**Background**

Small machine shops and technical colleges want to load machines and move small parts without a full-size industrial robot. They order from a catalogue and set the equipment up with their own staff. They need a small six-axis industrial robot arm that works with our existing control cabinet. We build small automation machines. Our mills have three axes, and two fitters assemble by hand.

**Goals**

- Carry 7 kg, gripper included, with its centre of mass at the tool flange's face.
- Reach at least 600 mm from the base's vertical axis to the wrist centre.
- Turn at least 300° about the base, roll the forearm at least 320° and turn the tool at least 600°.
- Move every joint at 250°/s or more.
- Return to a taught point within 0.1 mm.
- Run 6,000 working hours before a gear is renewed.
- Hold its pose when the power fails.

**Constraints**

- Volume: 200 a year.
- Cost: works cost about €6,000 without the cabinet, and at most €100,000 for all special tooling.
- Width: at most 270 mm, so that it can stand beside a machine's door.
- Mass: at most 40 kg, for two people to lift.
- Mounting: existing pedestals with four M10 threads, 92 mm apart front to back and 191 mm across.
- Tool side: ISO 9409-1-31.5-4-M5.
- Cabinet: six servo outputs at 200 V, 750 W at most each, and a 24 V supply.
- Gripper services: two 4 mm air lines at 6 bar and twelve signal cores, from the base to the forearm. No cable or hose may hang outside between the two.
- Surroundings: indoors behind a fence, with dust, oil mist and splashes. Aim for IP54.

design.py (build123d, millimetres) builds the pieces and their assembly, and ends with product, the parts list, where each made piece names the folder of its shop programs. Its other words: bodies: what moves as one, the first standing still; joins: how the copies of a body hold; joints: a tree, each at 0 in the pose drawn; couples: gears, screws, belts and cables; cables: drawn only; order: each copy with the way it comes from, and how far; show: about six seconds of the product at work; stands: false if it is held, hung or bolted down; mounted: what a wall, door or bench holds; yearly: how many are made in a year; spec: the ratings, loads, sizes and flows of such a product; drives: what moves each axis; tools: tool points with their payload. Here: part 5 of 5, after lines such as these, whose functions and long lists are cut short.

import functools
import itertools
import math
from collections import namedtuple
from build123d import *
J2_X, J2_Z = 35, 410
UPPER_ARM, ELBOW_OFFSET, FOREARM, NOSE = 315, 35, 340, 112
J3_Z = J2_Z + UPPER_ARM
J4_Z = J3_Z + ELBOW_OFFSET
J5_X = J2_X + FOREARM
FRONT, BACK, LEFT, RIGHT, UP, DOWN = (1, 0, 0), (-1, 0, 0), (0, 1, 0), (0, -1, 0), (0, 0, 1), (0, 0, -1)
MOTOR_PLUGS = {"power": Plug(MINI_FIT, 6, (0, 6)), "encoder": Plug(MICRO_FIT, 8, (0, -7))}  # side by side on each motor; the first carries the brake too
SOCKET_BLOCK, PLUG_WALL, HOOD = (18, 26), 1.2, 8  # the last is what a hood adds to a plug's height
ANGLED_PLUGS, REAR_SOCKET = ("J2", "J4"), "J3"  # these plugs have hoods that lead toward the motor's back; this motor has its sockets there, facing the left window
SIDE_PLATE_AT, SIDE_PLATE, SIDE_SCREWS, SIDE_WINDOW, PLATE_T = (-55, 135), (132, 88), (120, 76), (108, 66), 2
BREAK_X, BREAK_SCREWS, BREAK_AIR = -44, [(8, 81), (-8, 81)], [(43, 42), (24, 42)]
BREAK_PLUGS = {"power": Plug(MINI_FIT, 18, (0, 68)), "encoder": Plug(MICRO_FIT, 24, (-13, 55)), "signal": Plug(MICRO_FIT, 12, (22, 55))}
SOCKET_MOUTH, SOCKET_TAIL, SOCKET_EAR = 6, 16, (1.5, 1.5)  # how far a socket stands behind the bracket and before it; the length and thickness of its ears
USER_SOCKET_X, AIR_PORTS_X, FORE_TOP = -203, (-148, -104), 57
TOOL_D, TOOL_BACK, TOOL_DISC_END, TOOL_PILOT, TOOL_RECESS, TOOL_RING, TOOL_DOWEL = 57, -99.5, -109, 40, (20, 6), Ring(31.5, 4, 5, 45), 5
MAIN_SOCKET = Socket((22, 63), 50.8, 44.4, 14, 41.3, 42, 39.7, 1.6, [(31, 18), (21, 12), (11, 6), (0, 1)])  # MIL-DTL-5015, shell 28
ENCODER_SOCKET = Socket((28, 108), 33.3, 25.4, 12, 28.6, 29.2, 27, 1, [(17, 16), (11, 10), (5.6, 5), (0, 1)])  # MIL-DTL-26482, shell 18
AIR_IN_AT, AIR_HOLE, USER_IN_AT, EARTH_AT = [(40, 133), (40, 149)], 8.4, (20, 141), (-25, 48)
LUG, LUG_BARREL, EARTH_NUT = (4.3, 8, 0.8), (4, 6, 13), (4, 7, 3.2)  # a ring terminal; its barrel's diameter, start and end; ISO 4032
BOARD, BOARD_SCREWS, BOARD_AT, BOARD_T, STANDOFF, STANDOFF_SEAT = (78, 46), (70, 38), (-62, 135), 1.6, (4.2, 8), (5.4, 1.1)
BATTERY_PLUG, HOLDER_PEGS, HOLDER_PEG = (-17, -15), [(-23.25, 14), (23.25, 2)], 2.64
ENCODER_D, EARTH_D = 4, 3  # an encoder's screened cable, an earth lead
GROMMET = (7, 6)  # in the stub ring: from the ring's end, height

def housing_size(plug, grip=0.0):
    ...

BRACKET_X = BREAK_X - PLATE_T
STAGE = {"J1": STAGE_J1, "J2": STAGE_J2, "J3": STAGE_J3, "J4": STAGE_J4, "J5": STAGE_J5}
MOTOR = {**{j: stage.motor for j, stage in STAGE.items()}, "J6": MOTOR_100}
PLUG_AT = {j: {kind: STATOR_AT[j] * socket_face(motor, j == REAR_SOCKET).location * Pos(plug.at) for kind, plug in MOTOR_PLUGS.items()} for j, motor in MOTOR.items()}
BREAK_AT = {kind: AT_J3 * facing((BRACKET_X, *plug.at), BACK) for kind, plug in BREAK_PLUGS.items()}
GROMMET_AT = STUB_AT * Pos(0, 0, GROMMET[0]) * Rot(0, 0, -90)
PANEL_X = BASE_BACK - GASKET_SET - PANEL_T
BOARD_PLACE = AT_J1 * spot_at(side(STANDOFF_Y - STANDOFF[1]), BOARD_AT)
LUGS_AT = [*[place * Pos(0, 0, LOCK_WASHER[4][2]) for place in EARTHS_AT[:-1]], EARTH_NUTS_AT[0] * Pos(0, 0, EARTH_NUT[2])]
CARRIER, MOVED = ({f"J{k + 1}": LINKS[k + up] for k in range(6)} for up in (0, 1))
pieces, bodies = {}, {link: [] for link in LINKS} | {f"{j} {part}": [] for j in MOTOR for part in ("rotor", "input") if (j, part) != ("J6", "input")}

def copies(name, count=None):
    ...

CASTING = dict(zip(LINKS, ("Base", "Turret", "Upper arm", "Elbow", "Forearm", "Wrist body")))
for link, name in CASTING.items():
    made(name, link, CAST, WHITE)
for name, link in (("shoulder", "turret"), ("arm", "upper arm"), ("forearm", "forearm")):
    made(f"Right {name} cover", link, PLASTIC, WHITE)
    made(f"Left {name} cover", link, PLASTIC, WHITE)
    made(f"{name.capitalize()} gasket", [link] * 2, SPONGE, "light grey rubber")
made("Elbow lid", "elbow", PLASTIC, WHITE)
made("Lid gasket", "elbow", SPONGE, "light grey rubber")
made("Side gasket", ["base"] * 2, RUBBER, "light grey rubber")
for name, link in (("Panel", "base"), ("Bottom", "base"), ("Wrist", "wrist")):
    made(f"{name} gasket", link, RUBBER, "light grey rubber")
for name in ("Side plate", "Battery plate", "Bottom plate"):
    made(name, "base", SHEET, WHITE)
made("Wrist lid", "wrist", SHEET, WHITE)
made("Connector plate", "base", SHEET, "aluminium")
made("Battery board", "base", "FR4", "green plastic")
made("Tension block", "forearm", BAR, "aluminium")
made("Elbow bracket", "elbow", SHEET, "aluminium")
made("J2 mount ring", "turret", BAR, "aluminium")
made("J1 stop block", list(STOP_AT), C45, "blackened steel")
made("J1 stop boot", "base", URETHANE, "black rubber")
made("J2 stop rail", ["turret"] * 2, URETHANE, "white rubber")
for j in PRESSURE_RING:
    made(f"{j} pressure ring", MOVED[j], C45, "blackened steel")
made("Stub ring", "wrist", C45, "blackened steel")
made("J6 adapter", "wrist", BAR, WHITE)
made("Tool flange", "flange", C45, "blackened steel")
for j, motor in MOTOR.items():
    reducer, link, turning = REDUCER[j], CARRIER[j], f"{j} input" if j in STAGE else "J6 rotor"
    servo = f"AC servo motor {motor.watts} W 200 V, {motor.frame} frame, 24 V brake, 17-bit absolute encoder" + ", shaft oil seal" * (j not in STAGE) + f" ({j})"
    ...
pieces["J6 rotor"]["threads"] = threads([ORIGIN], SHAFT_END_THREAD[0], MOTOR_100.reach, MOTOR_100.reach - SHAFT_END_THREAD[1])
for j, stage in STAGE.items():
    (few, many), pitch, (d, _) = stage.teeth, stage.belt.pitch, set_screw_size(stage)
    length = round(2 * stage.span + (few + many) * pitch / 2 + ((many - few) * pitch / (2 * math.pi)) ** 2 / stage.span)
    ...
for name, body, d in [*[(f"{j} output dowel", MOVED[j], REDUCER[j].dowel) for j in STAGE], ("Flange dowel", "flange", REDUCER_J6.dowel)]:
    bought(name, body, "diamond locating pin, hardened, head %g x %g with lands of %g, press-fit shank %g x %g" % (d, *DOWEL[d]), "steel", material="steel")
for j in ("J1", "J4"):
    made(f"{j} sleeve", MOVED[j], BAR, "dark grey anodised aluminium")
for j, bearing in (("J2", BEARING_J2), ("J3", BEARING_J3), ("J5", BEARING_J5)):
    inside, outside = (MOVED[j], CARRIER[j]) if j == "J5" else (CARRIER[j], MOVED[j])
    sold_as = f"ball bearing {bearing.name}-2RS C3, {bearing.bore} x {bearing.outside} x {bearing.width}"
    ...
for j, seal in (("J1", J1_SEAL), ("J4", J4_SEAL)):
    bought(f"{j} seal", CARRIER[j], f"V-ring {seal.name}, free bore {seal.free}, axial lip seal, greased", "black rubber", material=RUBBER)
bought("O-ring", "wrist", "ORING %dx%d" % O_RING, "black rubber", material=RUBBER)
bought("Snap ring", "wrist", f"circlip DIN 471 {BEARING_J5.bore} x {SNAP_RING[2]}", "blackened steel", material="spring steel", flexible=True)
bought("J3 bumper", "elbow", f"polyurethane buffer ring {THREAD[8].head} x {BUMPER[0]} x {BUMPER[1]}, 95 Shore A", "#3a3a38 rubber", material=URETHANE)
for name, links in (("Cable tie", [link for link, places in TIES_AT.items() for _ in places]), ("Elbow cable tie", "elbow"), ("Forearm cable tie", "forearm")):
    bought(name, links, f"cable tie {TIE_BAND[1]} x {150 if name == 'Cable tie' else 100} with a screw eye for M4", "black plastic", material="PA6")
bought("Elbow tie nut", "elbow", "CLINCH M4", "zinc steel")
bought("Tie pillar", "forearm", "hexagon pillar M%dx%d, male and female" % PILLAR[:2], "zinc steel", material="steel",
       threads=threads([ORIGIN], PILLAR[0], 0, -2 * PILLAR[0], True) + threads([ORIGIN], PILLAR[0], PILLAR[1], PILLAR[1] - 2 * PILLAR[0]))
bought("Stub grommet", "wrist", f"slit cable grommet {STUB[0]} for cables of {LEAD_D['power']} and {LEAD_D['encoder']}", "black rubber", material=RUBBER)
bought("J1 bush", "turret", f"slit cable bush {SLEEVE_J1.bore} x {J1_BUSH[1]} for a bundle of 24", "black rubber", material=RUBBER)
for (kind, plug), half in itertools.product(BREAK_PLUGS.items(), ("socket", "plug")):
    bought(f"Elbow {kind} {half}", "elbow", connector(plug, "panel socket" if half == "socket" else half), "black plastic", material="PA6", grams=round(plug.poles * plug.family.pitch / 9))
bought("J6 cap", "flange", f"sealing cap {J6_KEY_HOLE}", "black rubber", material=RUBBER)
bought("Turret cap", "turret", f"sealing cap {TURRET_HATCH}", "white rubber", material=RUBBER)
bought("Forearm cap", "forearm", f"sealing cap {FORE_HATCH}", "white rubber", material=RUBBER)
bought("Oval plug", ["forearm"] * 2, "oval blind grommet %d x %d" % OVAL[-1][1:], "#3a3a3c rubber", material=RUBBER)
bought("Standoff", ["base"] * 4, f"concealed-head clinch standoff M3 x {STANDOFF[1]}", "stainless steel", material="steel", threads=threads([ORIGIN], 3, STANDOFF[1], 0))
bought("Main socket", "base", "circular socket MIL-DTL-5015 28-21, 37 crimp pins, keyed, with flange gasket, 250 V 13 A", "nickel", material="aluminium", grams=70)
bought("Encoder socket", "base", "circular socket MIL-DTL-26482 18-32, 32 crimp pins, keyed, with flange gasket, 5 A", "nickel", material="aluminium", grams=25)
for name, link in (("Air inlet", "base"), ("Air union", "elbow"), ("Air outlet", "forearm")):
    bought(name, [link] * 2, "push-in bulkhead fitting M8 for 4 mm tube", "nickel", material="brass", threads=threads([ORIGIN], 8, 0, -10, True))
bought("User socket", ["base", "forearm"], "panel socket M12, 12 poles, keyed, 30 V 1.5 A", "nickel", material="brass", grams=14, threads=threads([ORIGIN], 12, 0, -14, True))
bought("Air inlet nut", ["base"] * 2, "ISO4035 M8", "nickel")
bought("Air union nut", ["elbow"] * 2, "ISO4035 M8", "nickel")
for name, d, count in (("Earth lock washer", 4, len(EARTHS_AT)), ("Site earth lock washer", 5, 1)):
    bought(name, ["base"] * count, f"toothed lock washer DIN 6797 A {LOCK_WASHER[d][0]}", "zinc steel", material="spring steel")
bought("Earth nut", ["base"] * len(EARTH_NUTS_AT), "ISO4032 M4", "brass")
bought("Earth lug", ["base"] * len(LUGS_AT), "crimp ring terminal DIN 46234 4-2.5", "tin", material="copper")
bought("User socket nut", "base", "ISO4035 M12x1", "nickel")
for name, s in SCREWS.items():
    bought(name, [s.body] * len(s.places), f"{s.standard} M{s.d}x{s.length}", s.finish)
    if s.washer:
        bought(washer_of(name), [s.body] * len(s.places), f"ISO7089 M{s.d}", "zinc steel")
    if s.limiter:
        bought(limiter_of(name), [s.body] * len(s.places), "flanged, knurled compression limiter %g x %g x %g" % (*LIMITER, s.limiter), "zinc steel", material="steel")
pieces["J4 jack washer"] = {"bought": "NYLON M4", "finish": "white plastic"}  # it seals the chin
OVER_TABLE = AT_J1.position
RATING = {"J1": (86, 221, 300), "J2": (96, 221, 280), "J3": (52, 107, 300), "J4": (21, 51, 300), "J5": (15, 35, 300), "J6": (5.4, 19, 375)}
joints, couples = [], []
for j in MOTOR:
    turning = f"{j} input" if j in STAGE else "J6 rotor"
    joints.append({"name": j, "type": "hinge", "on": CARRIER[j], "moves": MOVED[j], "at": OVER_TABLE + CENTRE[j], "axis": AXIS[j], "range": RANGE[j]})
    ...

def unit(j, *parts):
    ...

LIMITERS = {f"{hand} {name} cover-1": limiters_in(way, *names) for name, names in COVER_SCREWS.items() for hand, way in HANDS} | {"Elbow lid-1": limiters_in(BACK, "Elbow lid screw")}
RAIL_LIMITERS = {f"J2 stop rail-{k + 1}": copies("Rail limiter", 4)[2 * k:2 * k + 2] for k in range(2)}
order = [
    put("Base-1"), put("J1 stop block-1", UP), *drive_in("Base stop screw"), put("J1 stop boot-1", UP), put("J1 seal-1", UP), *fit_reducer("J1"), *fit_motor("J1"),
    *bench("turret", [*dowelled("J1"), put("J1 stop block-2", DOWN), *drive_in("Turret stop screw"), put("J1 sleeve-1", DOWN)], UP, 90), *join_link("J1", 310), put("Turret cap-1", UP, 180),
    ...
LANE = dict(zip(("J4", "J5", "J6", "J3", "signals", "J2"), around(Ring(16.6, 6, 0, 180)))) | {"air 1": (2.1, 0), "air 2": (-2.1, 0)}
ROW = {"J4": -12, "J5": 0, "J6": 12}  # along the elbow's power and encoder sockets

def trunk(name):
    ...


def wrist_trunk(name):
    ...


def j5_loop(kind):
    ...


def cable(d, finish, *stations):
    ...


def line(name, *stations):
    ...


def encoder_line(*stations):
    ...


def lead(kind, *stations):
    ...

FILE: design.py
def pin(y, z, socket=MAIN_SOCKET, way=FRONT):
    """The back of a socket, from its middle."""
    return "base", (PANEL_X + 10, socket.at[0] + y, socket.at[1] + z), way


def boot(j, kind):
    """Where a cable enters a motor's plug."""
    face, plug = Plane(PLUG_AT[j][kind]), MOTOR_PLUGS[kind]
    at, out = ((housing_size(plug)[0] / 2, 0, plug.family.back + HOOD / 2), face.x_dir) if j in ANGLED_PLUGS else ((0, 0, plug.family.back), face.z_dir)
    return CARRIER[j], face.from_local_coords(at) - OVER_TABLE, -out


def in_grommet(kind):
    body, at, heading = boot("J6", kind)
    return body, (at.X, GROMMET_AT.position.Y + GROMMET[1] / 2, at.Z), heading


def coupling(kind, along=0, plug=False):
    """The tail of one of the elbow's sockets, or the back of its plug."""
    out = SOCKET_MOUTH + BREAK_PLUGS[kind].family.back if plug else -PLATE_T - SOCKET_TAIL
    return "elbow", (BREAK_AT[kind] * Pos(along, 0, out)).position - OVER_TABLE, BACK


def union(k, x):
    return "elbow", (J2_X + BRACKET_X + x, BREAK_AIR[k][0], J3_Z + BREAK_AIR[k][1]), BACK


def lug_end(k, leaving=True):
    face = Plane(LUGS_AT[k])
    return "base", face.from_local_coords((LUG_BARREL[2], 0, LUG_BARREL[0] / 2)) - OVER_TABLE, face.x_dir * (1 if leaving else -1)


def under_top(x, depth):
    return "forearm", (J5_X + x, 0, J4_Z + FORE_TOP - depth), UP


# The cabinet is left out. It takes 220 V single phase, 3 kVA, and holds six servo drives, each with its fuse and overload trip, the 24 V supply,
# a relay and a hold-to-run release switch for each brake, and the two-channel stop circuit, which cuts the drives and drops the brakes.
# Each motor has loose-laid ETFE cores in a braided sleeve: U, V, W, earth and a brake pair. Its encoder's screened cable (5 V, RS-485 and battery pairs)
# runs inside that sleeve as far as the elbow, and leaves it before each connector. Beyond the elbow's plugs each lead runs alone and is made for torsion: a motor's
# six cores and the user's twelve (0.14 mm2) lie loose in a thin braid, with no jacket; an encoder's three pairs (0.08 mm2) have a served screen; the tubes are polyurethane.
# No rail is shared inside the arm, each contact takes one core, and no housing holds both 200 V and an encoder's or the user's lines:
#   main socket, 37 pins: U, V, W, earth and the brake pair of each motor, and the earth core (1.5 mm2) to its screw in the base; a strap earths the connector plate
#     200 V three-phase from drive 1 to 6: J2 4.5 A (13 A peak, 0.75 mm2); J1 and J3 2.8 A (8.5 A peak, 0.5 mm2); J4 1.5 A, J5 and J6 1.1 A (4.5 A peak, 0.3 mm2)
#     24 V from brake relay 1 to 6, so that one axis can be released alone: J2 0.45 A, J1 and J3 0.3 A, J4 to J6 0.25 A
#   encoder socket, 30 of 32 pins: 5 V (0.1 A), 0 V, the RS-485 pair and the screen, from each drive to its encoder
#   battery board, 12 pins: 3.6 V, 0.2 mA in all, one pair to each encoder
#   each motor: a power plug of 6 poles and an encoder plug with 7 of 8; the elbow: 18 for power, 21 of 24 for encoders, 12 for the user's signals
# Behind the encoder socket the battery pairs leave the six screens uncut, and run on to the board in a loom.
# The signal cable (12 cores, 24 V, 1.5 A) and two air tubes (6 bar) lead from the connector plate to the top of the forearm, for the user's gripper.
SLEEVED = {j: trunk(j) for j in ("J2", "J3", *ROW)}
SLEEVED["J2"] += [("turret", (41, 60, 281), (0.2, -1, 0.2))]
SLEEVED["J3"] += [("upper arm", (-29, 81, 649), (-1, 0.1, 0.2)), ("upper arm", (-62, 92, 630), (-0.3, 0.4, -1))]
cables = [
    line("J1", pin(6, -15), ("base", (-24, 61, 36), (1, -0.5, 0.1)), ("base", (-11, 14, 49), (-0.6, -1, 0.3)), boot("J1", "power")),
    encoder_line(pin(-8, -6, ENCODER_SOCKET), ("base", (-52, 17, 98), (1, -0.1, -0.1)), ("base", (-19, -11, 66), (0, -0.4, -1)), boot("J1", "encoder")),
    line("J2", pin(*LANE["J2"]), *SLEEVED["J2"], boot("J2", "power")),
    line("J3", pin(*LANE["J3"]), *SLEEVED["J3"], ("upper arm", (-35, 92, 575), (1, -0.7, -0.8)), boot("J3", "power")),
    *[encoder_line(pin(*LANE[j], ENCODER_SOCKET), *SLEEVED[j], boot(j, "encoder")) for j in ("J2", "J3")],
    *[line(j, pin(*LANE[j]), *SLEEVED[j], coupling("power", along)) for j, along in ROW.items()],
    *[encoder_line(pin(*LANE[j], ENCODER_SOCKET), *SLEEVED[j], coupling("encoder", along)) for j, along in ROW.items()],
    line("signals", ("base", (PANEL_X + 14, *USER_IN_AT), FRONT), ("base", (-89, 30, 122), (0.4, 0.5, -1)), *trunk("signals"), coupling("signal")),
    line("air 1", ("base", (PANEL_X + 10, *AIR_IN_AT[0]), FRONT), ("base", (-90, 41, 109), (0.4, -0.1, -1)), *trunk("air 1"), ("elbow", (35, 28, 775), (-1, 0.4, -0.1)), union(0, 10)),
    line("air 2", ("base", (PANEL_X + 10, *AIR_IN_AT[1]), FRONT), ("base", (-80, 33, 88), (-0.1, 0.2, -1)), *trunk("air 2"), union(1, 10)),
    lead("power", coupling("power", ROW["J4"], True), ("elbow", (-43, -14, 778), (0, -0.1, -0.9)), ("elbow", (-13, -10, 746), (0.7, 0.3, -0.8)), boot("J4", "power")),
    lead("encoder", coupling("encoder", ROW["J4"], True), ("elbow", (-35, -21, 765), (0.1, 0.1, -0.6)), boot("J4", "encoder")),
    lead("power", coupling("power", ROW["J5"], True), *wrist_trunk("J5 power"), ("forearm", (226, -12, 730), (-0.5, 0, -1)), ("forearm", (204, -1, 724), (-1, 1, 1)), boot("J5", "power")),
    lead("encoder", coupling("encoder", ROW["J5"], True), *wrist_trunk("J5 encoder"), ("forearm", (228, -12, 783), (-0.3, 0.2, 0.8)), ("forearm", (214, -1, 788), (-0.9, 1, -0.9)),
         boot("J5", "encoder")),
    lead("power", coupling("power", ROW["J6"], True), *wrist_trunk("J6 power"), ("forearm", (226, 3, 744), (0.4, 0.5, -0.7)), *j5_loop("power"),
         ("wrist", (362, 66, 753), (1, -0.2, 0.3)), in_grommet("power"), boot("J6", "power")),
    lead("encoder", coupling("encoder", ROW["J6"], True), *wrist_trunk("J6 encoder"), ("forearm", (242, 14, 736), (0.5, 0.9, -0.1)), *j5_loop("encoder"),
         in_grommet("encoder"), boot("J6", "encoder")),
    lead("signals", coupling("signal", plug=True), *wrist_trunk("signals"), ("forearm", (224, -14, 780), (-0.3, -0.6, 1)), ("forearm", (187, -12, 790), (-0.7, 0.6, -0.2)),
         under_top(USER_SOCKET_X, 12)),
    lead("air", union(0, -4.5), *wrist_trunk("air 1"), ("forearm", (222, 7, 774), (-0.1, 0.2, 1)), under_top(AIR_PORTS_X[0], 10)),
    lead("air", union(1, -4.5), *wrist_trunk("air 2"), ("forearm", (227, 0, 774), (1, 0, 1)), ("forearm", (261, 2, 793), (1, 0.1, 0.4)), under_top(AIR_PORTS_X[1], 10)),
    cable(4.5, "red plastic", ("base", (BOARD_PLACE * Pos(*BATTERY_PLUG, BOARD_T)).position - OVER_TABLE, RIGHT),
          ("base", (-45, 74, 118), (1, 0, -0.1)), ("base", (-22, 56, 112), RIGHT), ("base", (-48, 38, 108), BACK), pin(8, 7, ENCODER_SOCKET, BACK)),  # long enough to lay the plate aside
    cable(EARTH_D, "green plastic", lug_end(0), pin(10, 13, way=BACK)),

    cable(EARTH_D, "green plastic", lug_end(1), ("base", (-108, 41, 66), (-0.5, -0.7, -1)), ("base", (-115, 18, 50), (-0.1, -1, -0.2)), lug_end(2, False)),
]

product = {
    "name": "Six-axis industrial robot arm, 7 kg",
    "yearly": 200,
    "pieces": pieces,
    "bodies": bodies,
    "joins": [[a, b, "press"] for a, b in [
        ("J1 seal-1", "Base-1"), ("J4 seal-1", "J4 reducer case-1"), ("J2 seal-1", "Upper arm-1"), ("J3 seal-1", "Elbow-1"), ("Turret cap-1", "Turret-1"), ("Forearm cap-1", "Forearm-1"),
        ("J2 bearing outer ring-1", "Upper arm-1"), ("J3 bearing outer ring-1", "Elbow-1"), ("J5 bearing outer ring-1", "Forearm-1"), ("Flange dowel-1", "Tool flange-1"),
        ("Oval plug-1", "Right forearm cover-1"), ("Oval plug-2", "Left forearm cover-1"), *[(name, "Battery plate-1") for name in copies("Standoff", 4)],
        ("J1 sleeve-1", "Turret-1"), ("J4 sleeve-1", "Forearm-1"), ("J3 bumper-1", "Bumper screw-1"), ("J1 stop boot-1", "J1 stop block-1"), ("J1 bush-1", "J1 sleeve-1"),
        ("Stub grommet-1", "Stub ring-1"), ("Elbow tie nut-1", "Elbow bracket-1"), ("J6 cap-1", "J6 reducer output-1"), *[(f"{j} output dowel-1", f"{CASTING[MOVED[j]]}-1") for j in STAGE],
        *[(f"Elbow {kind} socket-1", other) for kind in BREAK_PLUGS for other in (f"Elbow {kind} plug-1", "Elbow bracket-1")],
        *[unit(j, f"{kind} plug", "encoder" if j == REAR_SOCKET else "brake") for j in MOTOR for kind in MOTOR_PLUGS],
        *[(sleeve, holder) for holder, fitted in (LIMITERS | RAIL_LIMITERS).items() for sleeve in fitted]]]
    + [["Snap ring-1", "Stub ring-1", "snap"]],
    "joints": joints,
    "couples": couples,
    "drives": [{"joint": j, "by": unit(j, "stator", "rotor"), "rated": rated, "peak": peak, "speed": speed, "brake": True} for j, (rated, peak, speed) in RATING.items()],
    "tools": [{"on": "Tool flange-1", "at": OVER_TABLE + (J5_X, 0, J4_Z - NOSE), "payload_kg": 7}],
    "cables": cables,
    "order": order,
    "show": [{"move": {"J1": -60, "J2": 45, "J3": 5, "J5": -50, "J6": -60}, "seconds": 1.2},
             {"move": {"J1": -30, "J2": -20, "J3": -15, "J4": 90, "J5": -40, "J6": 90}, "seconds": 1.2},
             {"move": {"J1": 40, "J2": -10, "J3": -130, "J4": -90, "J5": -140, "J6": 300}, "seconds": 1.5},
             {"move": {"J1": 115, "J2": 55, "J3": -15, "J4": 0, "J5": -40, "J6": 115}, "seconds": 1.7},
             {"move": {"J1": 0, "J2": 0, "J3": 0, "J4": 0, "J5": 0, "J6": 0}, "seconds": 1.3}],
    "stands": False,
    "mounted": ["Base-1", *copies("Floor bolt")],
    "spec": {"grams": 28000, "mates": [["Tool flange-1", f"PCD {TOOL_RING.circle}"]]},
}
